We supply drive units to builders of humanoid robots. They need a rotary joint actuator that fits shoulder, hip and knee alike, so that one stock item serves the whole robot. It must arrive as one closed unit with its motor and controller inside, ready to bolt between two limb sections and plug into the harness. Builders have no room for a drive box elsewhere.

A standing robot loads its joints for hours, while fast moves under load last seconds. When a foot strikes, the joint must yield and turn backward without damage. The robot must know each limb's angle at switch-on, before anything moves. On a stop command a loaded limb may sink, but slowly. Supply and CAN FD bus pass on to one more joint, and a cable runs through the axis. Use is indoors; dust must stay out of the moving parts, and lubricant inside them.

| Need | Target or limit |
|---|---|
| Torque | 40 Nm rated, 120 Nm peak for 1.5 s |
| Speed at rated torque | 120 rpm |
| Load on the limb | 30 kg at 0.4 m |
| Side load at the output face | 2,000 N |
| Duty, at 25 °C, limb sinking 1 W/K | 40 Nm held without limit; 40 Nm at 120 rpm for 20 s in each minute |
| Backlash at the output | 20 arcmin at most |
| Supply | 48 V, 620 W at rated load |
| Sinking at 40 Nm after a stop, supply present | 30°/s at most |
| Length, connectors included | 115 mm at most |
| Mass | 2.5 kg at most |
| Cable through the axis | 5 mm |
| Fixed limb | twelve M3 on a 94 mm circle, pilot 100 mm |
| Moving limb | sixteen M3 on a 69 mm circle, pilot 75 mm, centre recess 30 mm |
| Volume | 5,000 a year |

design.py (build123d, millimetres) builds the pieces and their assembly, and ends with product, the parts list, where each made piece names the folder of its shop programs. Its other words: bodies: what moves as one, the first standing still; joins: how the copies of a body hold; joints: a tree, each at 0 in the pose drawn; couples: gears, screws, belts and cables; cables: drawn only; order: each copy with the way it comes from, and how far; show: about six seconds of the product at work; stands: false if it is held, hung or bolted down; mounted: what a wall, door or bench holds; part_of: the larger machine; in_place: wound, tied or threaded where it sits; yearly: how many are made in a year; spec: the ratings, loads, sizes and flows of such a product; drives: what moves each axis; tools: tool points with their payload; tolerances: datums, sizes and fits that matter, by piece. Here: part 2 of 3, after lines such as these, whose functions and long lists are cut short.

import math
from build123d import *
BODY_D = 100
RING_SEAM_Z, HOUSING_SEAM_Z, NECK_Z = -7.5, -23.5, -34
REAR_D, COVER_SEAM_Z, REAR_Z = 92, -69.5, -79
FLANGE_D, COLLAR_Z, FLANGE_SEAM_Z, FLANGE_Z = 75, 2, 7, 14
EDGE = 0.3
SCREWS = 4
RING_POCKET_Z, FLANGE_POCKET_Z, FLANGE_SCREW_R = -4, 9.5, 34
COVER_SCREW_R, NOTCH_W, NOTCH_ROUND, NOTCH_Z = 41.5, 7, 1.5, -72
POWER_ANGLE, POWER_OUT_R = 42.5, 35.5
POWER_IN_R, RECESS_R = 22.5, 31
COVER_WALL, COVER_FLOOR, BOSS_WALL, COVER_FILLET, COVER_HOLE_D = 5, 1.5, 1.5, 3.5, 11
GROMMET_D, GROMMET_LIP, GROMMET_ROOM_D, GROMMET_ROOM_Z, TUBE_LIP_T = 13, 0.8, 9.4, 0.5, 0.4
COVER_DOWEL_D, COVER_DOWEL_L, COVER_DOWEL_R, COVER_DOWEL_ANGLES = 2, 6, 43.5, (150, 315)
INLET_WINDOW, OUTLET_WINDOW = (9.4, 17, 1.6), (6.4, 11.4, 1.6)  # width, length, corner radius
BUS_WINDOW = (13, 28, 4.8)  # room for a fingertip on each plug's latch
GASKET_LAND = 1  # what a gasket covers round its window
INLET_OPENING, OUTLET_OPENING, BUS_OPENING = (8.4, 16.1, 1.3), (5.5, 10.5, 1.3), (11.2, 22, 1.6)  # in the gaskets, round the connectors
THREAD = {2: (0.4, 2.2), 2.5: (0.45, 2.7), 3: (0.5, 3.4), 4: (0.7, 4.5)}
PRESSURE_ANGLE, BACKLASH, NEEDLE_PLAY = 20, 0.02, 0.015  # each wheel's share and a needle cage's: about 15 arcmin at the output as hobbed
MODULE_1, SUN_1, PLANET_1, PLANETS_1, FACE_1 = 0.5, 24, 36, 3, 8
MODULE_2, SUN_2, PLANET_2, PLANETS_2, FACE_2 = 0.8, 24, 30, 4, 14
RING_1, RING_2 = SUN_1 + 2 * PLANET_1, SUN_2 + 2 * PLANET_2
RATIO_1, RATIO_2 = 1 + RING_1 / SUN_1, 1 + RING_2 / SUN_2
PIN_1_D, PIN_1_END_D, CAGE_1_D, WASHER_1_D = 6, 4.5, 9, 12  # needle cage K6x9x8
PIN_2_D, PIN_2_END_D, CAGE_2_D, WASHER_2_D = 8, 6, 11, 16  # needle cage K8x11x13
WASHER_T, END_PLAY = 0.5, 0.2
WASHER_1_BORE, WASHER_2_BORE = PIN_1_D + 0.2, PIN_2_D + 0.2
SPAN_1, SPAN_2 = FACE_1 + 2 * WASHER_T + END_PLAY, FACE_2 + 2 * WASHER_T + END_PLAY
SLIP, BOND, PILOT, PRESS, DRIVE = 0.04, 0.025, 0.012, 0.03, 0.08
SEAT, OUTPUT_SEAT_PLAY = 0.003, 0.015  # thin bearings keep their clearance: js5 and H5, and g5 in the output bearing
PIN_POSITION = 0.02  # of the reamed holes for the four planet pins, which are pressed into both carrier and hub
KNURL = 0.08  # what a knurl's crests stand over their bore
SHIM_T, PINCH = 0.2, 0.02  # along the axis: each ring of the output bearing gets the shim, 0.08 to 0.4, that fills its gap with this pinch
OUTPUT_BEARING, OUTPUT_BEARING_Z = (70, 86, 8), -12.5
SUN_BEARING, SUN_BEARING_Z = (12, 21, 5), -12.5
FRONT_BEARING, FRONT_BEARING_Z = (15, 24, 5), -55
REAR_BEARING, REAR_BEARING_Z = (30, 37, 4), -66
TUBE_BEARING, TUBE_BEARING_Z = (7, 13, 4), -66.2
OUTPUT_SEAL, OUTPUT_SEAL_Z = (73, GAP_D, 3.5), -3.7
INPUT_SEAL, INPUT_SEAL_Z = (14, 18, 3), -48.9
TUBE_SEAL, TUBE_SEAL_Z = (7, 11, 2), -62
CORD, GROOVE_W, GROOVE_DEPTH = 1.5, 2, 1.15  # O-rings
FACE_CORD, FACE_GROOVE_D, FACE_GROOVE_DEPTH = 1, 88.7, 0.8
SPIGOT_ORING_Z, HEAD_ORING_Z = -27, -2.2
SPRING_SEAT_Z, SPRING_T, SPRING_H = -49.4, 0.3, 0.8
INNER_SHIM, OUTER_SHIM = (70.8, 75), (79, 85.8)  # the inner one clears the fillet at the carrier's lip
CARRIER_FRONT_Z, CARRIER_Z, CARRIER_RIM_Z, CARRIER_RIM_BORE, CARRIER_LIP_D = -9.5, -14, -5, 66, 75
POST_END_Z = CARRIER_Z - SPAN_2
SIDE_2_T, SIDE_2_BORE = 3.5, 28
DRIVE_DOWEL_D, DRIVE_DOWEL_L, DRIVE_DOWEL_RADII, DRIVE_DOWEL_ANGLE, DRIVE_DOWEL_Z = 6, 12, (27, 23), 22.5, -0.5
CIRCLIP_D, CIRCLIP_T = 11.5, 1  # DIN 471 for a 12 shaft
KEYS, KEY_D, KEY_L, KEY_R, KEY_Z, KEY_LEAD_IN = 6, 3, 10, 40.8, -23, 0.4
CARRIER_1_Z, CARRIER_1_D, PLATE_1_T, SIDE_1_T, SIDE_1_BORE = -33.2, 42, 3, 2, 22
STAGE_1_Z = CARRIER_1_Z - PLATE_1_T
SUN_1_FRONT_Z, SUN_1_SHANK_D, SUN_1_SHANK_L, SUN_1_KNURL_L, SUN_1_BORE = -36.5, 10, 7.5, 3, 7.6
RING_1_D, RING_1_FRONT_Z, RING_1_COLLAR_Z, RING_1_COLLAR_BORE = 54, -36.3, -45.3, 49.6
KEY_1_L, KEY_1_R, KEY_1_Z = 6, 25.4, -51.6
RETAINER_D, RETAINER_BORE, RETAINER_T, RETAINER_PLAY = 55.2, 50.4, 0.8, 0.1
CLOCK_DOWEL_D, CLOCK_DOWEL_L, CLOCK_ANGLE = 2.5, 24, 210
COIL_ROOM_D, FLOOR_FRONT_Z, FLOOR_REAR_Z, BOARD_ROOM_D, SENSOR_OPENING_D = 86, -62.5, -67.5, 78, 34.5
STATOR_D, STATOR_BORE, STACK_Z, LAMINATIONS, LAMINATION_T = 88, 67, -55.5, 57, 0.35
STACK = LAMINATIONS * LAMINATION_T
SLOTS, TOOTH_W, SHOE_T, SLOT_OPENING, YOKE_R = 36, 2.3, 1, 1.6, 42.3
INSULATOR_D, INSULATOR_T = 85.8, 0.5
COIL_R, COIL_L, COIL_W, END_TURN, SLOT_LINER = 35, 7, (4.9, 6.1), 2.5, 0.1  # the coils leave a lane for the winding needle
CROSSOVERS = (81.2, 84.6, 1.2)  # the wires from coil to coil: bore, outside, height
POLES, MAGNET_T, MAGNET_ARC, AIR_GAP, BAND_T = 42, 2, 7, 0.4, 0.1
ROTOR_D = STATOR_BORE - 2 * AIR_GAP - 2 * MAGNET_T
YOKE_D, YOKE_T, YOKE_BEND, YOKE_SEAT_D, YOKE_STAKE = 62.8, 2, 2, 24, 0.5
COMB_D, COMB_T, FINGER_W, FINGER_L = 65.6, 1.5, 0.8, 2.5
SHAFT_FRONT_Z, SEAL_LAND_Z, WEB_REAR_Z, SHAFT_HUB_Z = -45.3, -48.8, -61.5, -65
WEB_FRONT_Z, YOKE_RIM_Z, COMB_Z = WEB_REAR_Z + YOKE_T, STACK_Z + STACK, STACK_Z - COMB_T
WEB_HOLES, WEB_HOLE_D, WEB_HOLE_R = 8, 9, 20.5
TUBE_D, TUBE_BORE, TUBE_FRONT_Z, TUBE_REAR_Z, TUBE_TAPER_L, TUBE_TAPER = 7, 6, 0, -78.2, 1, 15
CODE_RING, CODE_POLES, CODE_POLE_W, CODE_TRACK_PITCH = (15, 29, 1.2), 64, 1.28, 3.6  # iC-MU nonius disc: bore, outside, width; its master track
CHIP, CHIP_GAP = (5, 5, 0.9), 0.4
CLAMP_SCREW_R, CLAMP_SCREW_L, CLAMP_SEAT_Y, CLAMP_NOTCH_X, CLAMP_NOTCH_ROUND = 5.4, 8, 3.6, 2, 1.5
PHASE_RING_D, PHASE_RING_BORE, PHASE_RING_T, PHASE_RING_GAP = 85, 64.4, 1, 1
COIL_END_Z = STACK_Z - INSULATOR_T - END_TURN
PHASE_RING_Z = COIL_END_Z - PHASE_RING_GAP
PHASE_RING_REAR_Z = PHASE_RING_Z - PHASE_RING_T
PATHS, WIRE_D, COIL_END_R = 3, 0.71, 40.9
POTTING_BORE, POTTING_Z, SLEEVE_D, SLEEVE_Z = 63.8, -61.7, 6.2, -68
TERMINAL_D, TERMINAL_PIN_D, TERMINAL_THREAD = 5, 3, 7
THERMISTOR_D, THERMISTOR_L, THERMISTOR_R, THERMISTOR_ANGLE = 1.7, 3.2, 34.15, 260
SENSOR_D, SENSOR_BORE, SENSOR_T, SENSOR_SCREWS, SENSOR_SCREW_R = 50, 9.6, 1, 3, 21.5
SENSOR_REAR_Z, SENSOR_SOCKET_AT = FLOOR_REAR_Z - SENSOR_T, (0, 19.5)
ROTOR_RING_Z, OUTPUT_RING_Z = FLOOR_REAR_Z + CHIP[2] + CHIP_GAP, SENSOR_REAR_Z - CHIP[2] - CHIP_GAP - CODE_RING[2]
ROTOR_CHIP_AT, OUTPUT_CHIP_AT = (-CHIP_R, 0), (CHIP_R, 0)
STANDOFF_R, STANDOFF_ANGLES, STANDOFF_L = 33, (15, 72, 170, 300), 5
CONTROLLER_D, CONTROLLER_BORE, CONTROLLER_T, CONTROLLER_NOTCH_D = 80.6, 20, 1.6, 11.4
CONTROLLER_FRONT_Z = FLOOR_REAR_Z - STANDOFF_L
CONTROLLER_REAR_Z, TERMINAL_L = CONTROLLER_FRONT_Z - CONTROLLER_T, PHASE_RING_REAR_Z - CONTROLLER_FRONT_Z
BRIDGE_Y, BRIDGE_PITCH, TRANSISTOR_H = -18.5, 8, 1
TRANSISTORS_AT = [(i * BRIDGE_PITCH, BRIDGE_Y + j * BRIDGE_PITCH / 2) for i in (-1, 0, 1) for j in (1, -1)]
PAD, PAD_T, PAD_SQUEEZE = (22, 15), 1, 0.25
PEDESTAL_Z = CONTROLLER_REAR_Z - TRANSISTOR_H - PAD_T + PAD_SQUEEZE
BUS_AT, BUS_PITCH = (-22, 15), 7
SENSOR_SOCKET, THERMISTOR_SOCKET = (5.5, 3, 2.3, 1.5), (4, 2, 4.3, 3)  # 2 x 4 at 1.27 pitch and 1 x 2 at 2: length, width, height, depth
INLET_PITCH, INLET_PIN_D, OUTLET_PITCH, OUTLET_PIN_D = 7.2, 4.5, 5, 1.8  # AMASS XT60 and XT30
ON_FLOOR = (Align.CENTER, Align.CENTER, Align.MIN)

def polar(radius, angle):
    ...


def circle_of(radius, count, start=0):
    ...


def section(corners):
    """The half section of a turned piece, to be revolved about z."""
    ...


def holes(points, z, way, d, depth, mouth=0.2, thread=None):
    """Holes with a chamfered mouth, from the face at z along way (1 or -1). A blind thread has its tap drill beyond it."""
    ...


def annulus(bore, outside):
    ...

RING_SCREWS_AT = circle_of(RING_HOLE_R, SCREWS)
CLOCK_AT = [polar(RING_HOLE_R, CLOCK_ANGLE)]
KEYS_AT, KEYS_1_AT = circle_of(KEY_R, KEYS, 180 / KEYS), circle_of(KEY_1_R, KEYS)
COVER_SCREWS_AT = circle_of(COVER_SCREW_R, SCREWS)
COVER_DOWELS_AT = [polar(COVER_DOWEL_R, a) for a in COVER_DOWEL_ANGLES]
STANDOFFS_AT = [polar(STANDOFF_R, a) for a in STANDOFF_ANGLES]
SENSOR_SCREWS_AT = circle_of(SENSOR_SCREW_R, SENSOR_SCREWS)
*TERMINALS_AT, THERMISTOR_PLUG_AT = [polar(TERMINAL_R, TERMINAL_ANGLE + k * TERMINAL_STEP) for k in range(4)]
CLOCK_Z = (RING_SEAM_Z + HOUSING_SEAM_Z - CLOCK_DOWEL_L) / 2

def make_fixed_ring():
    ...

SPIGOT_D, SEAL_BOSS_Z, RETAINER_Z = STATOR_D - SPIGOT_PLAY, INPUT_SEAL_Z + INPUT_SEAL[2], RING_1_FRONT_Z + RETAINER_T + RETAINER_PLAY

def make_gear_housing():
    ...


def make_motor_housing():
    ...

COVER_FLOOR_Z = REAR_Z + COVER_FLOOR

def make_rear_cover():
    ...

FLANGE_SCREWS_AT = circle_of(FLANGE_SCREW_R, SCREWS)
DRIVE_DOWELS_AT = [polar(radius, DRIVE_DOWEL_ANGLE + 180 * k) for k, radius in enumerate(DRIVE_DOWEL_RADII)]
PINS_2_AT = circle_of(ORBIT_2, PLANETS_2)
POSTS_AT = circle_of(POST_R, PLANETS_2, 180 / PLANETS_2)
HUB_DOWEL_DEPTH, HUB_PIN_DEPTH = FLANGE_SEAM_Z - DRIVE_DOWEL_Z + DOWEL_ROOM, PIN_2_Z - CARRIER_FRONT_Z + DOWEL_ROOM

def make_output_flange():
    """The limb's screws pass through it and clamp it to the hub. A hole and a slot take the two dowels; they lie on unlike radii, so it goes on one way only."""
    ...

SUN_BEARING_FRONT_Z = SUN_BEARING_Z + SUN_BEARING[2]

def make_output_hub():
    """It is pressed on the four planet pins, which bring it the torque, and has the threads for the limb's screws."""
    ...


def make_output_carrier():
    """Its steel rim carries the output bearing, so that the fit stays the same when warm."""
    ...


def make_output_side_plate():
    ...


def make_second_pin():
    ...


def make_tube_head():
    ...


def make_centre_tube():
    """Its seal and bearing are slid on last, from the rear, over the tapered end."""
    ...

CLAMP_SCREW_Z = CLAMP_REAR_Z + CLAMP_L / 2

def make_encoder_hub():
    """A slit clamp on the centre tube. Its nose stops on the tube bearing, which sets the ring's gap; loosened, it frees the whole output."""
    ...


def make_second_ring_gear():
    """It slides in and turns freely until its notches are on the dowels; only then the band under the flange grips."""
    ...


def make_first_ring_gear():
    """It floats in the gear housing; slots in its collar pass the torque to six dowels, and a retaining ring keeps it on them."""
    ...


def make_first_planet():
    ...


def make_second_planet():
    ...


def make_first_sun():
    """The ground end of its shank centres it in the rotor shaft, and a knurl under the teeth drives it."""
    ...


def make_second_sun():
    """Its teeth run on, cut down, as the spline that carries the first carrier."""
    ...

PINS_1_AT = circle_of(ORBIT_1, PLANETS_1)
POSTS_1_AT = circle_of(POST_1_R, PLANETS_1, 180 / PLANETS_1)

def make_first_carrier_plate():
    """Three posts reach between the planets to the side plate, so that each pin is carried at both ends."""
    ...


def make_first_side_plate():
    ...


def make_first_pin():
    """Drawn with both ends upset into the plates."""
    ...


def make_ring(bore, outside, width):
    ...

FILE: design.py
def make_inner_shim():
    return make_ring(*INNER_SHIM, SHIM_T)


def make_outer_shim():
    return make_ring(*OUTER_SHIM, SHIM_T)


def make_first_washer():
    return make_ring(WASHER_1_BORE, WASHER_1_D, WASHER_T)


def make_second_washer():
    return make_ring(WASHER_2_BORE, WASHER_2_D, WASHER_T)


# ---- The motor
WEB_HOLES_AT = circle_of(WEB_HOLE_R, WEB_HOLES)
TUBE_BEARING_FRONT_Z, REAR_BEARING_FRONT_Z = TUBE_BEARING_Z + TUBE_BEARING[2], REAR_BEARING_Z + REAR_BEARING[2]
ROTOR_SHAFT = [
    (SUN_1_SHANK_D, SHAFT_FRONT_Z, 0.2), (INPUT_SEAL[0] - 1, SHAFT_FRONT_Z), (INPUT_SEAL[0], SHAFT_FRONT_Z - 1), (INPUT_SEAL[0], SEAL_LAND_Z),
    (FRONT_BEARING[0] + SEAT, SEAL_LAND_Z - 0.8), (FRONT_BEARING[0] + SEAT, FRONT_BEARING_Z),
    (FRONT_BEARING[0] + 2.5, FRONT_BEARING_Z), (FRONT_BEARING[0] + 2.5, WEB_FRONT_Z), (YOKE_SEAT_D + 2 * YOKE_STAKE, WEB_FRONT_Z),
    (YOKE_SEAT_D + KNURL, WEB_FRONT_Z - YOKE_STAKE), (YOKE_SEAT_D + KNURL, WEB_REAR_Z),
    (REAR_BEARING[0] + 2, WEB_REAR_Z), (REAR_BEARING[0] + 2, REAR_BEARING_FRONT_Z), (REAR_BEARING[0] + SEAT, REAR_BEARING_FRONT_Z), (REAR_BEARING[0] + SEAT, SHAFT_HUB_Z, EDGE),
    (CODE_RING[0] - SLIP, SHAFT_HUB_Z), (CODE_RING[0] - SLIP, ROTOR_RING_Z, 0.2), (TUBE_BEARING[1] + BOND, ROTOR_RING_Z, EDGE), (TUBE_BEARING[1] + BOND, TUBE_BEARING_FRONT_Z),
    (TUBE_SEAL[1], TUBE_BEARING_FRONT_Z, 0.2), (TUBE_SEAL[1], TUBE_SEAL_Z + TUBE_SEAL[2]), (SUN_1_SHANK_D, TUBE_SEAL_Z + TUBE_SEAL[2])]


def make_rotor_shaft():
    """The yoke's seat is knurled, and drawn with its edge staked over the yoke."""
    with BuildPart() as shaft:
        revolve(section(ROTOR_SHAFT), Axis.Z)
    return shaft.part


def cup(d, floor_z, rim_z, bend):
    with BuildPart() as body:
        with Locations((0, 0, floor_z)):
            Cylinder(d / 2, rim_z - floor_z, align=ON_FLOOR)
        fillet(body.edges().group_by(Axis.Z)[0], bend)
    return body.part


def make_rotor_yoke():
    """The magnets' seat is ground true to the bore, up to a shoulder for the comb."""
    with BuildPart() as yoke:
        add(cup(YOKE_D, WEB_REAR_Z, YOKE_RIM_Z, YOKE_BEND + YOKE_T))
        add(cup(YOKE_D - 2 * YOKE_T, WEB_FRONT_Z, YOKE_RIM_Z, YOKE_BEND), mode=Mode.SUBTRACT)
        extrude(Pos(0, 0, COMB_Z) * annulus(ROTOR_D, YOKE_D + 1), YOKE_RIM_Z - COMB_Z, dir=(0, 0, 1), mode=Mode.SUBTRACT)
        add(holes([(0, 0)], WEB_REAR_Z, 1, YOKE_SEAT_D, YOKE_T, 0.2), mode=Mode.SUBTRACT)
        add(holes([(0, 0)], WEB_FRONT_Z, -1, YOKE_SEAT_D, YOKE_T, YOKE_STAKE), mode=Mode.SUBTRACT)
        add(holes(WEB_HOLES_AT, WEB_REAR_Z, 1, WEB_HOLE_D, YOKE_T, 0), mode=Mode.SUBTRACT)
    return yoke.part


def comb_ring():
    return annulus(ROTOR_D + 0.1, COMB_D)


def comb_fingers():
    with BuildSketch() as fingers:
        with PolarLocations((ROTOR_D + COMB_D) / 4, POLES, 180 / POLES):
            Rectangle(2 * MAGNET_T, FINGER_W)
        add(comb_ring(), mode=Mode.INTERSECT)
    return fingers.sketch


def make_magnet_comb():
    """The magnets stand on its ring, each between two fingers."""
    with BuildPart() as comb:
        extrude(comb_ring(), COMB_T, dir=(0, 0, -1))
        extrude(comb_fingers(), FINGER_L, dir=(0, 0, 1))
    return comb.part


def make_magnet():
    inner, outer, half = ROTOR_D / 2 + SLIP / 2, ROTOR_D / 2 + MAGNET_T, MAGNET_ARC / 2
    with BuildPart() as magnet:
        revolve(Rot(0, 0, -half) * section([(2 * inner, 0), (2 * outer, 0), (2 * outer, STACK), (2 * inner, STACK)]), Axis.Z, MAGNET_ARC)
    return magnet.part


def slot_corners():
    """One slot of the stator, on the x axis, between two teeth with parallel sides."""
    def on_tooth(r):
        return polar(r, 180 / SLOTS - math.degrees(math.asin(TOOTH_W / 2 / r)))

    bore = STATOR_BORE / 2
    side = [(bore - 1, SLOT_OPENING / 2), (bore + SHOE_T * 0.7, SLOT_OPENING / 2), on_tooth(bore + SHOE_T + 0.3), on_tooth(YOKE_R)]
    return side + [(x, -y) for x, y in reversed(side)]


def stator_sheet(outside, thickness):
    with BuildPart() as sheet:
        with BuildSketch():
            Circle(outside / 2)
            Circle(STATOR_BORE / 2, mode=Mode.SUBTRACT)
            with PolarLocations(0, SLOTS, 180 / SLOTS):
                Polygon(*slot_corners()[::-1], align=None, mode=Mode.SUBTRACT)
        extrude(amount=thickness)
    return sheet.part


def make_lamination():
    return stator_sheet(STATOR_D - SLIP, LAMINATION_T)


def make_end_insulator():
    return stator_sheet(INSULATOR_D, INSULATOR_T)


# The start and the finish of each phase in each parallel path
COIL_ENDS_AT = [polar(COIL_END_R, (path * SLOTS / PATHS + 4 * phase + 3 * end + 0.5) * 360 / SLOTS) for path in range(PATHS) for phase in range(3) for end in (0, 1)]


def make_winding():
    """36 tooth coils, the wires that run from one to the next, and their ends; z = 0 is the middle of the stack."""
    core_l = STACK + 2 * INSULATOR_T
    with BuildPart() as coil:
        for x, width in zip((COIL_R, COIL_R + COIL_L), COIL_W):
            with BuildSketch(Plane.YZ.offset(x)):
                RectangleRounded(width, core_l + 2 * END_TURN, 2)
        loft()
        Box(2 * STATOR_D, TOOTH_W + 2 * SLOT_LINER, core_l, mode=Mode.SUBTRACT)
    with BuildPart() as winding:
        with PolarLocations(0, SLOTS):
            add(coil.part)
        with Locations((0, 0, -core_l / 2 - END_TURN + 0.5)):
            add(make_ring(*CROSSOVERS))
        with BuildSketch(Plane.XY.offset(-core_l / 2 - END_TURN - PHASE_RING_GAP)):
            with Locations(*COIL_ENDS_AT):
                Circle(WIRE_D / 2)
        extrude(amount=PHASE_RING_GAP + 1)
    return winding.part


def make_potting():
    """Resin round the phase ring and its joints, with a sleeve on each post; the sleeves clock the stator in the housing's floor."""
    with BuildPart() as potting:
        extrude(Pos(0, 0, POTTING_Z) * annulus(POTTING_BORE, COIL_ROOM_D - 0.2), COIL_END_Z - POTTING_Z, dir=(0, 0, 1))
        sleeve = Solid.revolve(section([(0, POTTING_Z), (SLEEVE_D, POTTING_Z), (SLEEVE_D, SLEEVE_Z, 0.5), (0, SLEEVE_Z)]), 360, Axis.Z)
        add([Pos(*at) * sleeve for at in TERMINALS_AT])
        extrude(Pos(0, 0, PHASE_RING_REAR_Z) * annulus(PHASE_RING_BORE, PHASE_RING_D), PHASE_RING_T, dir=(0, 0, 1), mode=Mode.SUBTRACT)
        with BuildSketch(Plane.XY.offset(PHASE_RING_REAR_Z)):
            with Locations(*TERMINALS_AT):
                Circle(TERMINAL_D / 2)
            with Locations(THERMISTOR_PLUG_AT):
                Rectangle(*THERMISTOR_SOCKET[:2])
        extrude(amount=-TERMINAL_L, mode=Mode.SUBTRACT)
        with BuildSketch(Plane.XY.offset(PHASE_RING_Z)):
            with Locations(*COIL_ENDS_AT):
                Circle(WIRE_D / 2)
            with PolarLocations(THERMISTOR_R, 1, THERMISTOR_ANGLE):
                Circle(THERMISTOR_D / 2)
        extrude(amount=PHASE_RING_GAP, mode=Mode.SUBTRACT)
    return potting.part


# ---- Boards: each lies with its top toward the rear, so its y is mirrored
def make_phase_ring():
    with BuildPart() as board:
        with BuildSketch():
            add(annulus(PHASE_RING_BORE, PHASE_RING_D))
            with Locations(*[(x, -y) for x, y in TERMINALS_AT]):
                Circle((TERMINAL_PIN_D + 0.1) / 2, mode=Mode.SUBTRACT)
        extrude(amount=PHASE_RING_T)
    return board.part


def make_sensor_board():
    with BuildPart() as board:
        with BuildSketch():
            add(annulus(SENSOR_BORE, SENSOR_D))
            with Locations(*SENSOR_SCREWS_AT):
                Circle(THREAD[2.5][1] / 2, mode=Mode.SUBTRACT)
        extrude(amount=SENSOR_T)
    return board.part


def make_controller_board():
    with BuildPart() as board:
        with BuildSketch() as outline:
            Circle(CONTROLLER_D / 2)
            with Locations(*COVER_SCREWS_AT):
                Circle(CONTROLLER_NOTCH_D / 2, mode=Mode.SUBTRACT)
            fillet([v for v in outline.vertices() if 1 < min(abs(v.X), abs(v.Y))], COVER_FILLET)
            Circle(CONTROLLER_BORE / 2, mode=Mode.SUBTRACT)
            with Locations(*[(x, -y) for x, y in STANDOFFS_AT]):
                Circle(THREAD[2.5][1] / 2, mode=Mode.SUBTRACT)
            for radius, pitch, d in ((POWER_IN_R, INLET_PITCH, INLET_PIN_D), (POWER_OUT_R, OUTLET_PITCH, OUTLET_PIN_D)):
                with PolarLocations(radius, 1, -POWER_ANGLE), GridLocations(0, pitch, 1, 2):
                    Circle(d / 2, mode=Mode.SUBTRACT)
            with Locations(*[(x, -y) for x, y in TERMINALS_AT]):
                Circle(THREAD[3][1] / 2, mode=Mode.SUBTRACT)
        extrude(amount=CONTROLLER_T)
    return board.part


def make_thermal_pad():
    with BuildPart() as pad:
        with BuildSketch():
            RectangleRounded(*PAD, 1.5)
        extrude(amount=PAD_T)
    return pad.part


# ---- Bought parts
def make_turned(corners):
    with BuildPart() as part:
        revolve(section(corners), Axis.Z)
    return part.part


def make_screw(d, length, head, key, key_depth):
    """head: its corners, from the shank to the axis."""
    with BuildPart() as screw:
        revolve(section([(0, -length), (d, -length, 0.12 * d), *head]), Axis.Z)
        with BuildSketch(Plane.XY.offset(head[-1][1])):
            RegularPolygon(key / 2, 6, major_radius=False)
        extrude(amount=-key_depth, mode=Mode.SUBTRACT)
    return screw.part


def make_cap_screw(length):
    return make_screw(3, length, [(3, 0), (5.5, 0), (5.5, 3, 0.25), (0, 3)], 2.5, 1.65)


def make_clamp_screw():
    return make_screw(2, CLAMP_SCREW_L, [(2, 0), (3.8, 0), (3.8, 2, 0.2), (0, 2)], 1.5, 1.1)


def make_terminal_screw():
    """Its captive spring washer is drawn flat, as part of the head."""
    return make_screw(3, 6, [(3, 0), (6, 0), (6, 0.5), (5.7, 0.5), (5.7, 0.85), (4.2, 1.7), (2.6, 2.15), (0, 2.15)], 2, 1.1)


def make_button_screw(length):
    return make_screw(2.5, length, [(2.5, 0), (4.7, 0), (4.7, 0.25), (4.2, 0.65), (3.2, 1.1), (1.9, 1.4), (0, 1.4)], 1.5, 0.9)


def make_sunk_screw(d, length, key):
    return make_screw(d, length, [(d, -0.62 * d), (2.24 * d, 0), (0, 0)], key, 0.4 * d)


def make_dowel(d, length):
    return make_turned([(0, 0), (d, 0, d / 10), (d, length, d / 10), (0, length)])


def make_bearing(bore, outside, width):
    """Inner and outer ring; the row of balls is a ridge on the outer one, which runs in the inner one's raceway."""
    parting, middle, race = bore + (outside - bore) * 0.32, width / 2, (outside - bore) * 0.07
    return (make_turned([(bore, 0, 0.2), (parting, 0), (parting, middle - race), (parting - 2 * race, middle), (parting, middle + race), (parting, width), (bore, width, 0.2)]),
            make_turned([(parting + 0.5, 0), (outside, 0, EDGE), (outside, width, EDGE), (parting + 0.5, width),
                         (parting + 0.5, middle + race), (parting + 0.5 - 2 * race, middle), (parting + 0.5, middle - race)]))


def make_crossed_rollers(bore, outside, width):
    """Inner and outer ring; the rollers are a V ridge on the outer one, which runs in the inner one's V raceway."""
    pitch, middle, vee = 77, width / 2, 1.8
    return (make_turned([(bore, 0, 0.5), (pitch - 0.4, 0), (pitch - 0.4, middle - vee), (pitch - 0.4 - 2 * vee, middle),
                         (pitch - 0.4, middle + vee), (pitch - 0.4, width), (bore, width, 0.5)]),
            make_turned([(pitch + 0.4, 0), (outside, 0, 0.5), (outside, width, 0.5), (pitch + 0.4, width), (pitch + 0.4, middle + vee + 0.3),
                         (pitch - 0.3 - 2 * vee, middle), (pitch + 0.4, middle - vee - 0.3)]))


def make_lip_seal(bore, outside, width, dust_lip=0):
    """Its lip points to -z, and is drawn a tenth into the shaft."""
    lip, heel = bore - 0.1, bore + (outside - bore) * 0.3
    front = [(outside - 1, width), (bore + 1.6, width + dust_lip), (bore + 0.4, width + dust_lip)] if dust_lip else []
    return make_turned([(outside, 0, 0.2), (outside, width), *front, (bore + 0.4, width), (bore + 0.4, width * 0.6), (lip, width * 0.35), (lip, width * 0.2),
                        (heel, width * 0.2), (heel, width * 0.7), (outside - 1.6, width * 0.7), (outside - 1.6, 0)])


def make_o_ring(bore, cord):
    with BuildPart() as ring:
        Torus((bore + cord) / 2, cord / 2)
    return ring.part


def make_wave_spring():
    """Three waves, 1.6 high when free; drawn a tenth into both of its seats."""
    rise = (SPRING_H - SPRING_T) / 2
    rims = [Edge.make_spline([(*polar(d / 2, a), rise * (1 + math.cos(math.radians(3 * a)))) for a in range(0, 360, 10)], periodic=True)
            for d in (FRONT_BEARING[1] - 4, FRONT_BEARING[1] - 0.3)]
    return Solid.extrude(Face.make_surface_from_curves(*rims), (0, 0, SPRING_T))


def make_circlip():
    with BuildPart() as clip:
        with BuildSketch():
            with Locations((-0.35, 0)):
                Circle(CIRCLIP_D / 2 + 1.35)
            with Locations((7, 1.9), (7, -1.9)):
                Circle(1.6)
                Circle(0.75, mode=Mode.SUBTRACT)
            Circle(CIRCLIP_D / 2, mode=Mode.SUBTRACT)
            Rectangle(10, 1, align=(Align.MIN, Align.CENTER), mode=Mode.SUBTRACT)
        extrude(amount=CIRCLIP_T)
    return clip.part


def make_retainer():
    with BuildPart() as ring:
        with BuildSketch():
            add(annulus(RETAINER_BORE, RETAINER_D))
            Rectangle(RETAINER_D, 6, align=(Align.MIN, Align.CENTER), mode=Mode.SUBTRACT)
        extrude(amount=RETAINER_T)
    return ring.part


def make_grommet():
    """Its front lip runs on the centre tube, and is drawn a tenth into it; the cable leaves over the rim behind the tube's end."""
    front_z, rear_z = COVER_FLOOR + GROMMET_LIP, -GROMMET_LIP
    return make_turned([(TUBE_BORE, rear_z, 0.6), (GROMMET_D, rear_z, EDGE), (GROMMET_D, 0), (COVER_HOLE_D, 0), (COVER_HOLE_D, COVER_FLOOR),
                        (GROMMET_D, COVER_FLOOR), (GROMMET_D, front_z, 0.6), (TUBE_D - 0.1, front_z), (TUBE_D - 0.1, front_z - TUBE_LIP_T),
                        (GROMMET_ROOM_D, front_z - TUBE_LIP_T), (GROMMET_ROOM_D, GROMMET_ROOM_Z), (TUBE_BORE, GROMMET_ROOM_Z)])


def make_gasket(window, opening, gap):
    """A sponge frame round a window, between cover and controller; it is drawn pressed."""
    width, length, rounding = window
    with BuildPart() as gasket:
        with BuildSketch():
            RectangleRounded(width + 2 * GASKET_LAND, length + 2 * GASKET_LAND, rounding + GASKET_LAND)
            RectangleRounded(*opening, mode=Mode.SUBTRACT)
        extrude(amount=gap)
    return gasket.part


def make_terminal():
    return make_turned([(0, -PHASE_RING_T), (TERMINAL_PIN_D, -PHASE_RING_T, 0.2), (TERMINAL_PIN_D, 0), (TERMINAL_D, 0), (TERMINAL_D, TERMINAL_L, 0.2),
                        (3, TERMINAL_L), (3, TERMINAL_L - TERMINAL_THREAD), (0, TERMINAL_L - TERMINAL_THREAD)])


def make_standoff():
    with BuildPart() as standoff:
        with BuildSketch():
            RegularPolygon(2.25, 6, major_radius=False)
        extrude(amount=STANDOFF_L)
        revolve(section([(0, 0), (2.5, 0), (2.5, -4.5, 0.3), (0, -4.5)]), Axis.Z)
        with Locations((0, 0, STANDOFF_L)):
            Hole(1.25, 4)
    return standoff.part


def make_block(length, width, height):
    with BuildPart() as block:
        Box(length, width, height, align=ON_FLOOR)
    return block.part


def make_power_inlet():
    """AMASS XT60: a shroud, keyed by two bevels, round two pins."""
    with BuildPart() as socket:
        with BuildSketch():
            RectangleRounded(15.8, 8.1, 1.3)
        extrude(amount=15.5)
        with BuildSketch(Plane.XY.offset(7.5)) as mouth:
            Rectangle(14.2, 6.6)
            chamfer(mouth.vertices().group_by(Axis.X)[0], 1.8)
        extrude(amount=8, mode=Mode.SUBTRACT)
        with GridLocations(INLET_PITCH, 0, 2, 1):
            Cylinder(1.75, 14.5, align=ON_FLOOR)
    return socket.part


def make_power_outlet():
    """AMASS XT30, with two barrels."""
    with BuildPart() as socket:
        with BuildSketch():
            RectangleRounded(10.2, 5.2, 1.3)
        extrude(amount=5.5)
        with GridLocations(OUTLET_PITCH, 0, 2, 1):
            Cylinder(2.1, 12.4, align=ON_FLOOR)
        with Locations((0, 0, 12.4)), GridLocations(OUTLET_PITCH, 0, 2, 1):
            Hole(1, 6)
        fillet(socket.edges().filter_by(GeomType.CIRCLE).group_by(Axis.Z)[-1].filter_by(lambda e: e.radius > 2), 0.5)
    return socket.part


def make_bus_socket():
    """JST GH, 6 poles, top entry; the plug's latch hooks under the rib on the +y side."""
    with BuildPart() as socket:
        Box(10.75, 4.25, 4.05, align=ON_FLOOR)
        with Locations((0, 0, 1)):
            Box(8.4, 2.8, 4, align=ON_FLOOR, mode=Mode.SUBTRACT)
        with Locations((0, 4.25 / 2, 3.05)):
            Box(4, 1, 1, align=ON_FLOOR)
    return socket.part


def make_stack_socket(length, width, height, depth):
    """A socket that stands on a board and takes its plug as the boards come together; its row of contacts is drawn as one slot."""
    with BuildPart() as socket:
        Box(length, width, height, align=ON_FLOOR)
        with Locations((0, 0, height - depth - 0.2)):
            Box(length - 1.2, width - 1.2, height, align=ON_FLOOR, mode=Mode.SUBTRACT)
    return socket.part


def make_stack_plug(length, width, height, depth, gap):
    """The plug for that socket, on a board that lies gap away; its pins are drawn as one blade."""
    with BuildPart() as plug:
        Box(length, width, gap - height - 0.2, align=ON_FLOOR)
        Box(length - 1.2 + PRESS, width - 1.2 + PRESS, gap - height + depth, align=ON_FLOOR)
    return plug.part


AXIS = Plane((0, 0, BODY_D / 2), x_dir=(0, 0, 1), z_dir=(1, 0, 0)).location


def front(z, xy=(0, 0), turn=0):
    """A place on the axis, or beside it, for a piece whose z points to the output."""
    return AXIS * Pos(*xy, z) * Rot(0, 0, turn)


def back(z, xy=(0, 0), turn=0):
    """The same for one whose z points to the rear."""
    return front(z, xy, turn) * Rot(180, 0, 0)


def point(z, xy=(0, 0)):
    return [round(v, 3) for v in front(z, xy).position]


def way(x, y, z):
    return [z, -y, x]


if __name__ == "__main__":
    output_inner, output_outer = make_crossed_rollers(*OUTPUT_BEARING)
    sun_inner, sun_outer = make_bearing(*SUN_BEARING)
    front_inner, front_outer = make_bearing(*FRONT_BEARING)
    rear_inner, rear_outer = make_bearing(*REAR_BEARING)
    tube_inner, tube_outer = make_bearing(*TUBE_BEARING)
    lamination, insulator, magnet = make_lamination(), make_end_insulator(), make_magnet()
    planet_1, pin_1, washer_1 = make_first_planet(), make_first_pin(), make_first_washer()
    planet_2, pin_2, washer_2 = make_second_planet(), make_second_pin(), make_second_washer()
    cage_1, cage_2 = make_ring(PIN_1_D, CAGE_1_D - NEEDLE_PLAY, 7.7), make_ring(PIN_2_D, CAGE_2_D - NEEDLE_PLAY, 13)
    long_screw, short_screw, board_screw = make_cap_screw(25), make_cap_screw(8), make_button_screw(5)
    carrier_screw, post_screw = make_sunk_screw(4, 30, 2.5), make_sunk_screw(3, 8, 2)
    cover_dowel, key, drive_dowel = make_dowel(COVER_DOWEL_D, COVER_DOWEL_L), make_dowel(KEY_D, KEY_L), make_dowel(DRIVE_DOWEL_D, DRIVE_DOWEL_L)
    standoff, transistor, chip, bus_socket = make_standoff(), make_block(5.15, 6, TRANSISTOR_H), make_block(*CHIP), make_bus_socket()
    key_1, code_ring, terminal, terminal_screw = make_dowel(KEY_D, KEY_1_L), make_ring(*CODE_RING), make_terminal(), make_terminal_screw()
    side_1_z, side_2_z = STAGE_1_Z - SPAN_1, POST_END_Z - SIDE_2_T
    planet_1_z, planet_2_z = side_1_z + (SPAN_1 - FACE_1) / 2, POST_END_Z + (SPAN_2 - FACE_2) / 2
    assembly = Compound(children=[
        front(0) * make_motor_housing(),  # Motor housing-1
        front(0) * make_gear_housing(),  # Gear housing-1
        front(0) * make_fixed_ring(),  # Fixed ring-1
        front(0) * make_rear_cover(),  # Rear cover-1
        front(REAR_Z) * make_grommet(),  # Grommet-1
        *[front(RING_POCKET_Z, at) * long_screw for at in RING_SCREWS_AT],  # Housing screw
        *[back(NOTCH_Z, at) * short_screw for at in COVER_SCREWS_AT],  # Cover screw
        front(CLOCK_Z, CLOCK_AT[0]) * make_dowel(CLOCK_DOWEL_D, CLOCK_DOWEL_L),  # Housing dowel-1
        *[front(COVER_SEAM_Z - COVER_DOWEL_L / 2, at) * cover_dowel for at in COVER_DOWELS_AT],  # Cover dowel
        front(SPIGOT_ORING_Z) * make_o_ring(85.4, CORD),  # Housing O-ring-1
        front(RING_SEAM_Z + FACE_GROOVE_DEPTH / 2) * make_o_ring(86.5, FACE_CORD),  # Fixed ring O-ring-1
        front(OUTPUT_SEAL_Z) * make_lip_seal(*OUTPUT_SEAL, dust_lip=2),  # Output seal-1
        back(INPUT_SEAL_Z + INPUT_SEAL[2]) * make_lip_seal(*INPUT_SEAL),  # Input seal-1
        front(OUTPUT_BEARING_Z) * output_outer,  # Output bearing outer ring-1
        front(OUTPUT_BEARING_Z) * output_inner,  # Output bearing inner ring-1
        front(OUTPUT_BEARING_Z - SHIM_T) * make_outer_shim(),  # Outer shim-1
        front(OUTPUT_BEARING_Z - SHIM_T) * make_inner_shim(),  # Inner shim-1
        front(0) * make_output_flange(),  # Output flange-1
        front(0) * make_output_hub(),  # Output hub-1
        front(0) * make_output_carrier(),  # Output carrier-1
        front(side_2_z) * make_output_side_plate(),  # Output side plate-1
        *[front(FLANGE_POCKET_Z, at) * short_screw for at in FLANGE_SCREWS_AT],  # Flange screw
        *[front(DRIVE_DOWEL_Z, at) * drive_dowel for at in DRIVE_DOWELS_AT],  # Flange dowel

        *[back(side_2_z, at) * carrier_screw for at in POSTS_AT],  # Carrier screw
        *[front(POST_END_Z, at) * pin_2 for at in PINS_2_AT],  # Second planet pin
        *[front(z, at) * washer_2 for z in (CARRIER_Z - WASHER_T, POST_END_Z) for at in PINS_2_AT],  # Second thrust washer
        *[front(planet_2_z + 0.5, at) * cage_2 for at in PINS_2_AT],  # Second needle cage
        *[front(planet_2_z, at, k * 360 / PLANETS_2 + 180 / PLANET_2) * planet_2 for k, at in enumerate(PINS_2_AT)],  # Second planet
        front(0) * make_second_ring_gear(),  # Second ring gear-1
        *[front(KEY_Z, at) * key for at in KEYS_AT],  # Ring gear dowel
        front(0) * make_second_sun(),  # Second sun-1
        front(SUN_BEARING_Z) * sun_outer,  # Sun bearing outer ring-1
        front(SUN_BEARING_Z) * sun_inner,  # Sun bearing inner ring-1
        front(SUN_BEARING_FRONT_Z) * make_circlip(),  # Circlip-1
        front(STAGE_1_Z) * make_first_carrier_plate(),  # First carrier plate-1
        front(side_1_z - SIDE_1_T) * make_first_side_plate(),  # First side plate-1
        *[back(side_1_z - SIDE_1_T, at) * post_screw for at in POSTS_1_AT],  # First carrier screw
        *[front(side_1_z, at) * pin_1 for at in PINS_1_AT],  # First planet pin
        *[front(z, at) * washer_1 for z in (STAGE_1_Z - WASHER_T, side_1_z) for at in PINS_1_AT],  # First thrust washer
        *[front(planet_1_z + 0.15, at) * cage_1 for at in PINS_1_AT],  # First needle cage
        *[front(planet_1_z, at, k * 360 / PLANETS_1 + 180 / PLANET_1) * planet_1 for k, at in enumerate(PINS_1_AT)],  # First planet
        front(0) * make_first_ring_gear(),  # First ring gear-1
        *[front(KEY_1_Z, at) * key_1 for at in KEYS_1_AT],  # First ring dowel
        front(RING_1_FRONT_Z + RETAINER_PLAY / 2) * make_retainer(),  # Retaining ring-1
        front(SHAFT_FRONT_Z) * make_first_sun(),  # First sun-1
        front(0) * make_rotor_shaft(),  # Rotor shaft-1
        front(0) * make_rotor_yoke(),  # Rotor yoke-1
        *[front(STACK_Z, turn=k * 360 / POLES) * magnet for k in range(POLES)],  # Rotor magnet
        front(STACK_Z) * make_magnet_comb(),  # Magnet comb-1
        front(STACK_Z) * make_ring(ROTOR_D + 2 * MAGNET_T, ROTOR_D + 2 * (MAGNET_T + BAND_T), STACK),  # Rotor band-1
        front(FRONT_BEARING_Z) * front_outer,  # Front rotor bearing outer ring-1
        front(FRONT_BEARING_Z) * front_inner,  # Front rotor bearing inner ring-1
        front(REAR_BEARING_Z) * rear_outer,  # Rear rotor bearing outer ring-1
        front(REAR_BEARING_Z) * rear_inner,  # Rear rotor bearing inner ring-1
        front((SPRING_SEAT_Z + FRONT_BEARING_Z + FRONT_BEARING[2] - SPRING_H) / 2) * make_wave_spring(),  # Wave spring-1
        *[front(STACK_Z + k * LAMINATION_T) * lamination for k in range(LAMINATIONS)],  # Stator lamination
        *[front(z) * insulator for z in (STACK_Z - INSULATOR_T, STACK_Z + STACK)],  # End insulator
        front(STACK_Z + STACK / 2) * make_winding(),  # Stator winding-1
        back(PHASE_RING_Z) * make_phase_ring(),  # Phase ring-1
        front(PHASE_RING_Z, polar(THERMISTOR_R, THERMISTOR_ANGLE)) * make_dowel(THERMISTOR_D, THERMISTOR_L),  # Thermistor-1
        *[back(PHASE_RING_REAR_Z, at) * terminal for at in TERMINALS_AT],  # Phase post
        front(0) * make_potting(),  # Potting-1
        front(0) * make_tube_head(),  # Tube head-1
        front(HEAD_ORING_Z) * make_o_ring(26.5, CORD),  # Tube head O-ring-1
        front(TUBE_REAR_Z) * make_centre_tube(),  # Centre tube-1
        back(TUBE_SEAL_Z + TUBE_SEAL[2]) * make_lip_seal(*TUBE_SEAL),  # Tube seal-1
        front(TUBE_BEARING_Z) * tube_outer,  # Tube bearing outer ring-1
        front(TUBE_BEARING_Z) * tube_inner,  # Tube bearing inner ring-1
        front(ROTOR_RING_Z) * code_ring,  # Rotor encoder ring-1
        front(OUTPUT_RING_Z) * code_ring,  # Output encoder ring-1
        front(0) * make_encoder_hub(),  # Encoder hub-1
        front(CLAMP_SCREW_Z, (CLAMP_SCREW_R, CLAMP_SEAT_Y)) * Rot(-90, 0, 0) * make_clamp_screw(),  # Clamp screw-1
        back(FLOOR_REAR_Z) * make_sensor_board(),  # Sensor board-1
        front(FLOOR_REAR_Z, ROTOR_CHIP_AT) * chip,  # Rotor encoder chip-1
        back(SENSOR_REAR_Z, OUTPUT_CHIP_AT) * chip,  # Output encoder chip-1
        *[back(SENSOR_REAR_Z, at) * board_screw for at in SENSOR_SCREWS_AT],  # Sensor screw
        *[back(FLOOR_REAR_Z, at) * standoff for at in STANDOFFS_AT],  # Standoff
        back(CONTROLLER_FRONT_Z) * make_controller_board(),  # Controller board-1
        *[back(CONTROLLER_REAR_Z, at) * board_screw for at in STANDOFFS_AT],  # Controller screw
        *[back(CONTROLLER_REAR_Z, at) * transistor for at in TRANSISTORS_AT],  # Power transistor
        front(PEDESTAL_Z, (0, BRIDGE_Y)) * make_thermal_pad(),  # Thermal pad-1
        front(COVER_FLOOR_Z, polar(POWER_IN_R, POWER_ANGLE), POWER_ANGLE) * make_gasket(INLET_WINDOW, INLET_OPENING, CONTROLLER_REAR_Z - COVER_FLOOR_Z),  # Inlet gasket-1
        front(PEDESTAL_Z, polar(POWER_OUT_R, POWER_ANGLE), POWER_ANGLE) * make_gasket(OUTLET_WINDOW, OUTLET_OPENING, CONTROLLER_REAR_Z - PEDESTAL_Z),  # Outlet gasket-1
        front(COVER_FLOOR_Z, BUS_AT) * make_gasket(BUS_WINDOW, BUS_OPENING, CONTROLLER_REAR_Z - COVER_FLOOR_Z),  # Bus gasket-1
        back(CONTROLLER_REAR_Z, polar(POWER_IN_R, POWER_ANGLE), POWER_ANGLE + 90) * make_power_inlet(),  # Power inlet-1
        back(CONTROLLER_REAR_Z, polar(POWER_OUT_R, POWER_ANGLE), POWER_ANGLE + 90) * make_power_outlet(),  # Power outlet-1
        *[back(CONTROLLER_REAR_Z, (BUS_AT[0], BUS_AT[1] + side * BUS_PITCH / 2), 90 + side * 90) * bus_socket for side in (1, -1)],  # Bus socket
        *[back(CONTROLLER_REAR_Z, at) * terminal_screw for at in TERMINALS_AT],  # Phase screw
        front(CONTROLLER_FRONT_Z, THERMISTOR_PLUG_AT) * make_stack_socket(*THERMISTOR_SOCKET),  # Thermistor socket-1
        back(PHASE_RING_REAR_Z, THERMISTOR_PLUG_AT) * make_stack_plug(*THERMISTOR_SOCKET, TERMINAL_L),  # Thermistor plug-1
        front(CONTROLLER_FRONT_Z, SENSOR_SOCKET_AT) * make_stack_socket(*SENSOR_SOCKET),  # Sensor socket-1
        back(SENSOR_REAR_Z, SENSOR_SOCKET_AT) * make_stack_plug(*SENSOR_SOCKET, SENSOR_REAR_Z - CONTROLLER_FRONT_Z),  # Sensor plug-1
    ])


def copies(name, count, first=1):
    return [f"{name}-{k}" for k in range(first, first + count)]


def joined(names, to, how):
    return [[name, to, how] for name in names]


def put(names, direction, travel=30, **more):
    return {"put": [name if name[-1].isdigit() or name[0] == "@" else name + "-1" for name in ([names] if isinstance(names, str) else names)],
            "from": direction, "travel": travel, **more}


def rings(bearing):
    return [f"{bearing} outer ring-1", f"{bearing} inner ring-1"]


def made(folder, material, finish, **more):
    return {"folder": folder, "material": material, "finish": finish, **more}


def bought(name, material, finish, grams, **more):
    return {"bought": name, "material": material, "finish": finish, "grams": grams, **more}


def bearing(name, designation, grams=None):
    piece = {"bought": designation} if grams is None else bought(designation, "bearing steel 100Cr6", "steel", grams / 2)
    return {f"{name} outer ring": piece, f"{name} inner ring": piece}


def hinge(name, on, z, xy=(0, 0)):
    return {"name": name, "type": "hinge", "on": on, "moves": name, "at": point(z, xy), "axis": FRONT}


FRONT, REAR = [1, 0, 0], [-1, 0, 0]
SATIN = "aluminium"
STEEL_GEAR, SPRING_STEEL = "case-hardening steel 16MnCr5", "spring steel"
LAMINATION_NAMES = copies("Stator lamination", LAMINATIONS)

product = {
    "name": "Rotary joint actuator for humanoid robots",
    "yearly": 5000,
    "part_of": "humanoid robot",
    "stands": False,
    "mounted": ["Fixed ring-1"],
    "pieces": {
        "Motor housing": made("motor_housing", "aluminium 6061-T6", SATIN),
        "Gear housing": made("gear_housing", "aluminium 6061-T6", SATIN),
        "Fixed ring": made("fixed_ring", "aluminium 7075-T6", SATIN),
        "Rear cover": made("rear_cover", "aluminium 6061-T6", SATIN),
        "Output flange": made("output_flange", "aluminium 7075-T6", SATIN),
        "Output hub": made("output_hub", "aluminium 7075-T6", SATIN),
        "Output carrier": made("output_carrier", "alloy steel 42CrMo4", "steel"),
        "Output side plate": made("output_side_plate", "alloy steel 42CrMo4", "steel"),
        "Inner shim": made("inner_shim", SPRING_STEEL, "steel"),
        "Outer shim": made("outer_shim", SPRING_STEEL, "steel"),
        "Second planet pin": made("second_pin", "bearing steel 100Cr6", "steel"),
        "Second thrust washer": made("second_washer", SPRING_STEEL, "steel"),
        "Second planet": made("second_planet", STEEL_GEAR, "steel"),
        "Second ring gear": made("second_ring_gear", "alloy steel 42CrMo4", "steel"),
        "Second sun": made("second_sun", STEEL_GEAR, "steel"),
        "First carrier plate": made("first_carrier_plate", "alloy steel 42CrMo4", "steel"),
        "First side plate": made("first_side_plate", "structural steel S355", "steel"),
        "First planet pin": made("first_pin", "bearing steel 100Cr6", "steel", set=True),
        "First thrust washer": made("first_washer", SPRING_STEEL, "steel"),
        "First planet": made("first_planet", STEEL_GEAR, "steel"),
        "First ring gear": made("first_ring_gear", "alloy steel 42CrMo4", "steel"),
        "First sun": made("first_sun", STEEL_GEAR, "steel"),
        "Rotor shaft": made("rotor_shaft", "alloy steel 42CrMo4", "steel", set=True),
        "Rotor yoke": made("rotor_yoke", "steel DC01", "zinc steel"),
        "Magnet comb": made("magnet_comb", "PBT-GF30", "black plastic"),
        "Stator lamination": made("lamination", "electrical steel M270-35A", "steel"),
        "End insulator": made("end_insulator", "PET", "green plastic"),
        "Tube head": made("tube_head", "aluminium 6061-T6", "black paint"),
        "Centre tube": made("centre_tube", "stainless steel 304", "stainless steel"),
        "Encoder hub": made("encoder_hub", "aluminium 7075-T6", SATIN),
        "Phase ring": made("phase_ring", "FR4", "green"),
        "Sensor board": made("sensor_board", "FR4", "green"),
        "Controller board": made("controller_board", "FR4", "green"),
        "Thermal pad": made("thermal_pad", "silicone", "grey silicone"),
        # Wound here from bought wire; the slot paper fills the gap that is drawn between coil and tooth
        "Stator winding": bought("motor winding, enamelled copper wire 0.71, 36 coils of 15 turns in star, 48 V 40 A peak", "copper", "copper", 108),
        "Potting": bought("potting resin, filled epoxy, class F", "epoxy", "black plastic", 9),
        # The magnets are bonded and banded first, and magnetised on the rotor
        "Rotor magnet": bought("NdFeB magnet N45SH, arc segment 3.9 x 2 x 20", "NdFeB", "nickel", 1.16),
        "Rotor band": bought("glass-fibre banding tape 20 x 0.1, resin-impregnated", "epoxy", "#c9b27a plastic", 0.8),
        **bearing("Output bearing", "crossed roller bearing RA7008, 70 x 86 x 8", 100),
        **bearing("Sun bearing", "BEARING 6801"),
        **bearing("Front rotor bearing", "BEARING 6802"),
        **bearing("Rear rotor bearing", "ball bearing 6706ZZ, 30 x 37 x 4", 8),
        **bearing("Tube bearing", "ball bearing MR137ZZ, 7 x 13 x 4", 2),
        "First needle cage": bought("needle roller cage K6x9x8", "bearing steel 100Cr6", "steel", 0.8),
        "Second needle cage": bought("needle roller cage K8x11x13", "bearing steel 100Cr6", "steel", 1.7),
        "Output seal": bought("rotary lip seal 73 x 80 x 3.5 with dust lip, NBR, moulded to order", "rubber NBR", "black rubber", 5),
        "Input seal": bought("rotary lip seal 14 x 18 x 3, NBR", "rubber NBR", "black rubber", 1),
        "Tube seal": bought("rotary lip seal 7 x 11 x 2, NBR", "rubber NBR", "black rubber", 0.3),
        "Housing O-ring": {"bought": "ORING 85.4x1.5"},
        "Fixed ring O-ring": {"bought": "ORING 86.5x1"},
        "Tube head O-ring": {"bought": "ORING 26.5x1.5"},
        "Wave spring": bought("wave spring washer 20 x 23.7 x 0.3, 1.6 free, 24 N at 0.6", SPRING_STEEL, "steel", 0.3, flexible=True),
        "Circlip": bought("circlip DIN 471 12 x 1", SPRING_STEEL, "blackened steel", 0.5, flexible=True),
        "Retaining ring": bought("retaining ring for a 54 bore, light series, 0.8 thick", SPRING_STEEL, "blackened steel", 2.4, flexible=True),
        "Grommet": bought("cable grommet 6 x 11 x 1.5 with a lip seal for a 7 tube, NBR, moulded to order", "rubber NBR", "black rubber", 0.3),
        "Inlet gasket": bought("silicone sponge gasket, self-adhesive, cut to order from 4 sheet", "silicone", "grey silicone", 0.15, flexible=True),
        "Outlet gasket": bought("silicone sponge gasket, self-adhesive, cut to order from 2.5 sheet", "silicone", "grey silicone", 0.06, flexible=True),
        "Bus gasket": bought("silicone sponge gasket for two sockets, self-adhesive, cut to order from 4 sheet", "silicone", "grey silicone", 0.35, flexible=True),
        # Every screw is set with medium thread locker, and gears and needles are greased for life
        "Housing screw": {"bought": "ISO4762 M3x25", "finish": "blackened steel"},
        "Flange screw": {"bought": "ISO4762 M3x8", "finish": "blackened steel"},
        "Cover screw": {"bought": "ISO4762 M3x8"},
        "Carrier screw": {"bought": "ISO10642 M4x30"},
        "First carrier screw": {"bought": "ISO10642 M3x8"},
        "Sensor screw": {"bought": "ISO7380 M2.5x5"},
        "Controller screw": {"bought": "ISO7380 M2.5x5"},
        "Clamp screw": {"bought": "ISO4762 M2x8"},
        "Phase screw": bought("screw M3 x 6 with captive spring washer, DIN 6900", "steel C45", "zinc steel", 0.7, threads=[
            {"male": True, "d": 3, "pitch": 0.5, "from": [0, 0, 0], "to": [0, 0, -6]}]),
        "Housing dowel": {"bought": "ISO2338 2.5x24"},
        "Cover dowel": {"bought": "ISO2338 2x6"},
        "Ring gear dowel": {"bought": "ISO2338 3x10"},
        "First ring dowel": {"bought": "ISO2338 3x6"},
        "Flange dowel": {"bought": "ISO2338 6x12"},
        "Standoff": bought("hexagon standoff M2.5 x 5, male and female", "brass C360", "nickel", 0.8, threads=[
            {"male": True, "d": 2.5, "pitch": 0.45, "from": [0, 0, 0], "to": [0, 0, -4.5]},
            {"male": False, "d": 2.5, "pitch": 0.45, "from": [0, 0, STANDOFF_L], "to": [0, 0, STANDOFF_L - 4]}]),
        "Phase post": bought("solder-in screw terminal M3, 5 x 12, 50 A, 100 A peak", "brass C360", "tin", 1.6, threads=[
            {"male": False, "d": 3, "pitch": 0.5, "from": [0, 0, TERMINAL_L], "to": [0, 0, TERMINAL_L - TERMINAL_THREAD]}]),
        "Thermistor": bought("NTC thermistor 10 k, glass bead 1.7", "glass", "black", 0.05),
        # The rings lie 3.6 apart, on either side of the sensor board. The field of such fine poles falls to a thousandth in 3 mm, so each chip feels only its own.
        **{f"{name} encoder ring": bought("magnetic nonius encoder ring 15 x 29 x 1.2, 32 and 31 pole pairs, rubber ferrite on steel", "ferrite", "dark grey plastic", 3.3)
           for name in ("Rotor", "Output")},
        **{f"{name} encoder chip": bought("magnetic off-axis encoder iC-MU, 18 bit absolute, 12,000 rpm, 5 V", "epoxy", "black plastic", 0.07) for name in ("Rotor", "Output")},
        "Power transistor": bought("MOSFET BSC035N10NS5, 100 V 100 A", "epoxy", "black plastic", 0.1),
        "Power inlet": bought("power connector XT60-M, 30 A, 60 A peak", "PA6", "grey plastic", 3.4),
        "Power outlet": bought("power connector XT30UPB-F, 15 A, 30 A peak", "PA6", "grey plastic", 0.9),
        "Bus socket": bought("connector socket JST BM06B-GHS", "PA6", "white plastic", 0.2),
        "Thermistor socket": bought("board-to-board connector socket, 2 poles, pitch 2", "PA6", "black plastic", 0.05),
        "Thermistor plug": bought("board-to-board connector plug, 2 poles, pitch 2, for boards 12 apart", "PA6", "black plastic", 0.1),
        "Sensor socket": bought("board-to-board connector socket, 2 x 4 poles, pitch 1.27", "PA6", "black plastic", 0.1),
        "Sensor plug": bought("board-to-board connector plug, 2 x 4 poles, pitch 1.27, for boards 4 apart", "PA6", "black plastic", 0.1),
    },
    "bodies": {
        "frame": ["Motor housing-1"],
        "output": ["Output flange-1", "Output hub-1", "Output carrier-1", "Output side plate-1", "Output bearing inner ring-1", "Sun bearing outer ring-1",
                   "Tube head-1", "Tube head O-ring-1", "Centre tube-1", "Tube bearing inner ring-1", "Output encoder ring-1", "Encoder hub-1", "Clamp screw-1",
                   "Inner shim-1", *copies("Flange screw", SCREWS), *copies("Flange dowel", 2), *copies("Carrier screw", PLANETS_2),
                   *copies("Second planet pin", PLANETS_2), *copies("Second thrust washer", 2 * PLANETS_2), *copies("Second needle cage", PLANETS_2)],
        "first carrier": ["Second sun-1", "Sun bearing inner ring-1", "Circlip-1", "First carrier plate-1", "First side plate-1", *copies("First carrier screw", PLANETS_1),
                          *copies("First planet pin", PLANETS_1), *copies("First thrust washer", 2 * PLANETS_1), *copies("First needle cage", PLANETS_1)],
        "rotor": ["Rotor shaft-1", "Rotor yoke-1", "First sun-1", "Front rotor bearing inner ring-1", "Rear rotor bearing inner ring-1", "Tube bearing outer ring-1",
                  "Tube seal-1", "Rotor encoder ring-1", "Magnet comb-1", "Rotor band-1", *copies("Rotor magnet", POLES)],
        **{f"second planet {k}": [f"Second planet-{k}"] for k in range(1, PLANETS_2 + 1)},
        **{f"first planet {k}": [f"First planet-{k}"] for k in range(1, PLANETS_1 + 1)},
    },
    "joins": [
        # The laminations are stacked on a mandrel with a key in two slots, and baked into one piece by their bonding varnish
        *[[a, b, "glue"] for a, b in zip(LAMINATION_NAMES[1:], LAMINATION_NAMES)],
        *joined(LAMINATION_NAMES, "Motor housing-1", "glue"),
        ["End insulator-1", LAMINATION_NAMES[0], "glue"], ["End insulator-2", LAMINATION_NAMES[-1], "glue"],
        ["Stator winding-1", "End insulator-1", "tie"], ["Phase ring-1", "Stator winding-1", "solder"], ["Thermistor-1", "Stator winding-1", "glue"],
        *joined([*copies("Phase post", 3), "Thermistor-1", "Thermistor plug-1"], "Phase ring-1", "solder"), ["Potting-1", "Phase ring-1", "glue"],
        *joined(["Magnet comb-1", *copies("Rotor magnet", POLES)], "Rotor yoke-1", "glue"), ["Rotor band-1", "Rotor magnet-1", "glue"],
        *joined(["Rotor encoder ring-1", "Tube bearing outer ring-1"], "Rotor shaft-1", "glue"),
        ["Output encoder ring-1", "Encoder hub-1", "glue"], ["Encoder hub-1", "Centre tube-1", "clamp"],
        ["Rotor shaft-1", "Rotor yoke-1", "stake"],
        # Dowels (m6) and seals are oversize as sold, and drawn at or near their nominal size
        *joined(["First sun-1", "Front rotor bearing inner ring-1", "Rear rotor bearing inner ring-1", "Tube seal-1"], "Rotor shaft-1", "press"),
        *joined(["Second ring gear-1", "Input seal-1", *copies("Ring gear dowel", KEYS), *copies("First ring dowel", KEYS), "Housing dowel-1"], "Gear housing-1", "press"),
        ["Retaining ring-1", "Gear housing-1", "snap"], ["Grommet-1", "Rear cover-1", "snap"],
        *joined(copies("Cover dowel", 2), "Motor housing-1", "press"),
        ["Output seal-1", "Fixed ring-1", "press"],
        *joined(["Tube head-1", *copies("Flange dowel", 2), *copies("Second planet pin", PLANETS_2)], "Output hub-1", "press"),
        *joined(["Sun bearing outer ring-1", *copies("Second planet pin", PLANETS_2)], "Output carrier-1", "press"),
        ["First carrier plate-1", "Second sun-1", "press"], ["Circlip-1", "Second sun-1", "snap"],
        *joined(copies("First planet pin", PLANETS_1), "First carrier plate-1", "stake"),
        *joined(copies("First planet pin", PLANETS_1), "First side plate-1", "stake"),
        ["Centre tube-1", "Tube head-1", "press"],
        *joined(["Rotor encoder chip-1", "Output encoder chip-1", "Sensor plug-1"], "Sensor board-1", "solder"),
        *joined([*copies("Power transistor", 6), *copies("Bus socket", 2), "Power inlet-1", "Power outlet-1", "Thermistor socket-1",
                 "Sensor socket-1"], "Controller board-1", "solder"),
        # The pad clings by its own tack, the gaskets by the adhesive on their backs
        *joined(["Thermal pad-1", "Inlet gasket-1", "Outlet gasket-1", "Bus gasket-1"], "Rear cover-1", "glue"),
    ],
    "tolerances": {
        "Motor housing": {"features": [{"at": [STATOR_D / 2, 0, SPIGOT_ORING_Z], "size": "H6"}]},
        "Gear housing": {"features": [{"at": [SPIGOT_D / 2, 0, z], "size": "h6"} for z in (SPIGOT_ORING_Z + GROOVE_W, SPIGOT_ORING_Z - GROOVE_W)]},
        "Output hub": {"features": [{"at": [*at, CARRIER_FRONT_Z + HUB_PIN_DEPTH / 2], "position": PIN_POSITION} for at in PINS_2_AT]},
        "Output carrier": {"features": [{"at": [*at, (CARRIER_Z + CARRIER_FRONT_Z) / 2], "position": PIN_POSITION} for at in PINS_2_AT]},
    },
    "joints": [
        hinge("output", "frame", OUTPUT_BEARING_Z + OUTPUT_BEARING[2] / 2),
        hinge("first carrier", "output", SUN_BEARING_Z + SUN_BEARING[2] / 2),
        hinge("rotor", "frame", WEB_FRONT_Z),
        *[hinge(f"second planet {k}", "output", CARRIER_Z - SPAN_2 / 2, at) for k, at in enumerate(PINS_2_AT, 1)],
        *[hinge(f"first planet {k}", "first carrier", STAGE_1_Z - SPAN_1 / 2, at) for k, at in enumerate(PINS_1_AT, 1)],
    ],
    # Each ratio is counted against the body that carries the hinge.
    "couples": [
        *[{"follows": f"second planet {k}", "drive": "output", "ratio": -RING_2 / PLANET_2, "between": [f"Second planet-{k}", "Second ring gear-1"]}
          for k in range(1, PLANETS_2 + 1)],
        {"follows": "first carrier", "drive": "second planet 1", "ratio": -PLANET_2 / SUN_2, "between": ["Second sun-1", "Second planet-1"]},
        *[{"follows": f"first planet {k}", "drive": "output", "ratio": -RING_1 / PLANET_1 * RATIO_2, "between": [f"First planet-{k}", "First ring gear-1"]}
          for k in range(1, PLANETS_1 + 1)],
        {"follows": "rotor", "drive": "first planet 1", "ratio": -RATIO_1 * PLANET_1 / RING_1, "between": ["First sun-1", "First planet-1"]},
    ],
    # 2 Nm rated and 6 Nm peak at the rotor, through 22.5:1 at 90%; 2,700 rpm gives 120 rpm. 0.17 Nm an ampere rms; rated torque at full speed takes 24 of the 27.7 V that a phase can get.
    # Bolted to a limb that sinks 1 W/K, it holds 40 Nm for good up to 50 rpm (60 W of loss, case 60 C); 40 Nm at 120 rpm (120 W) for half of each minute; the peak for 2 s.
    # From 85 C at the winding's thermistor the controller takes the current back.
    "drives": [{"joint": "output", "by": ["Stator winding-1", "Rotor yoke-1"], "rated": 40, "peak": 120, "speed": 720, "brake": False}],
    # The load hangs at the flange. On a limb of 0.4 m, rated torque holds 10 kg, and the peak is left for speeding it up.
    "tools": [{"on": "Output flange-1", "at": point(FLANGE_Z), "payload_kg": 30}],
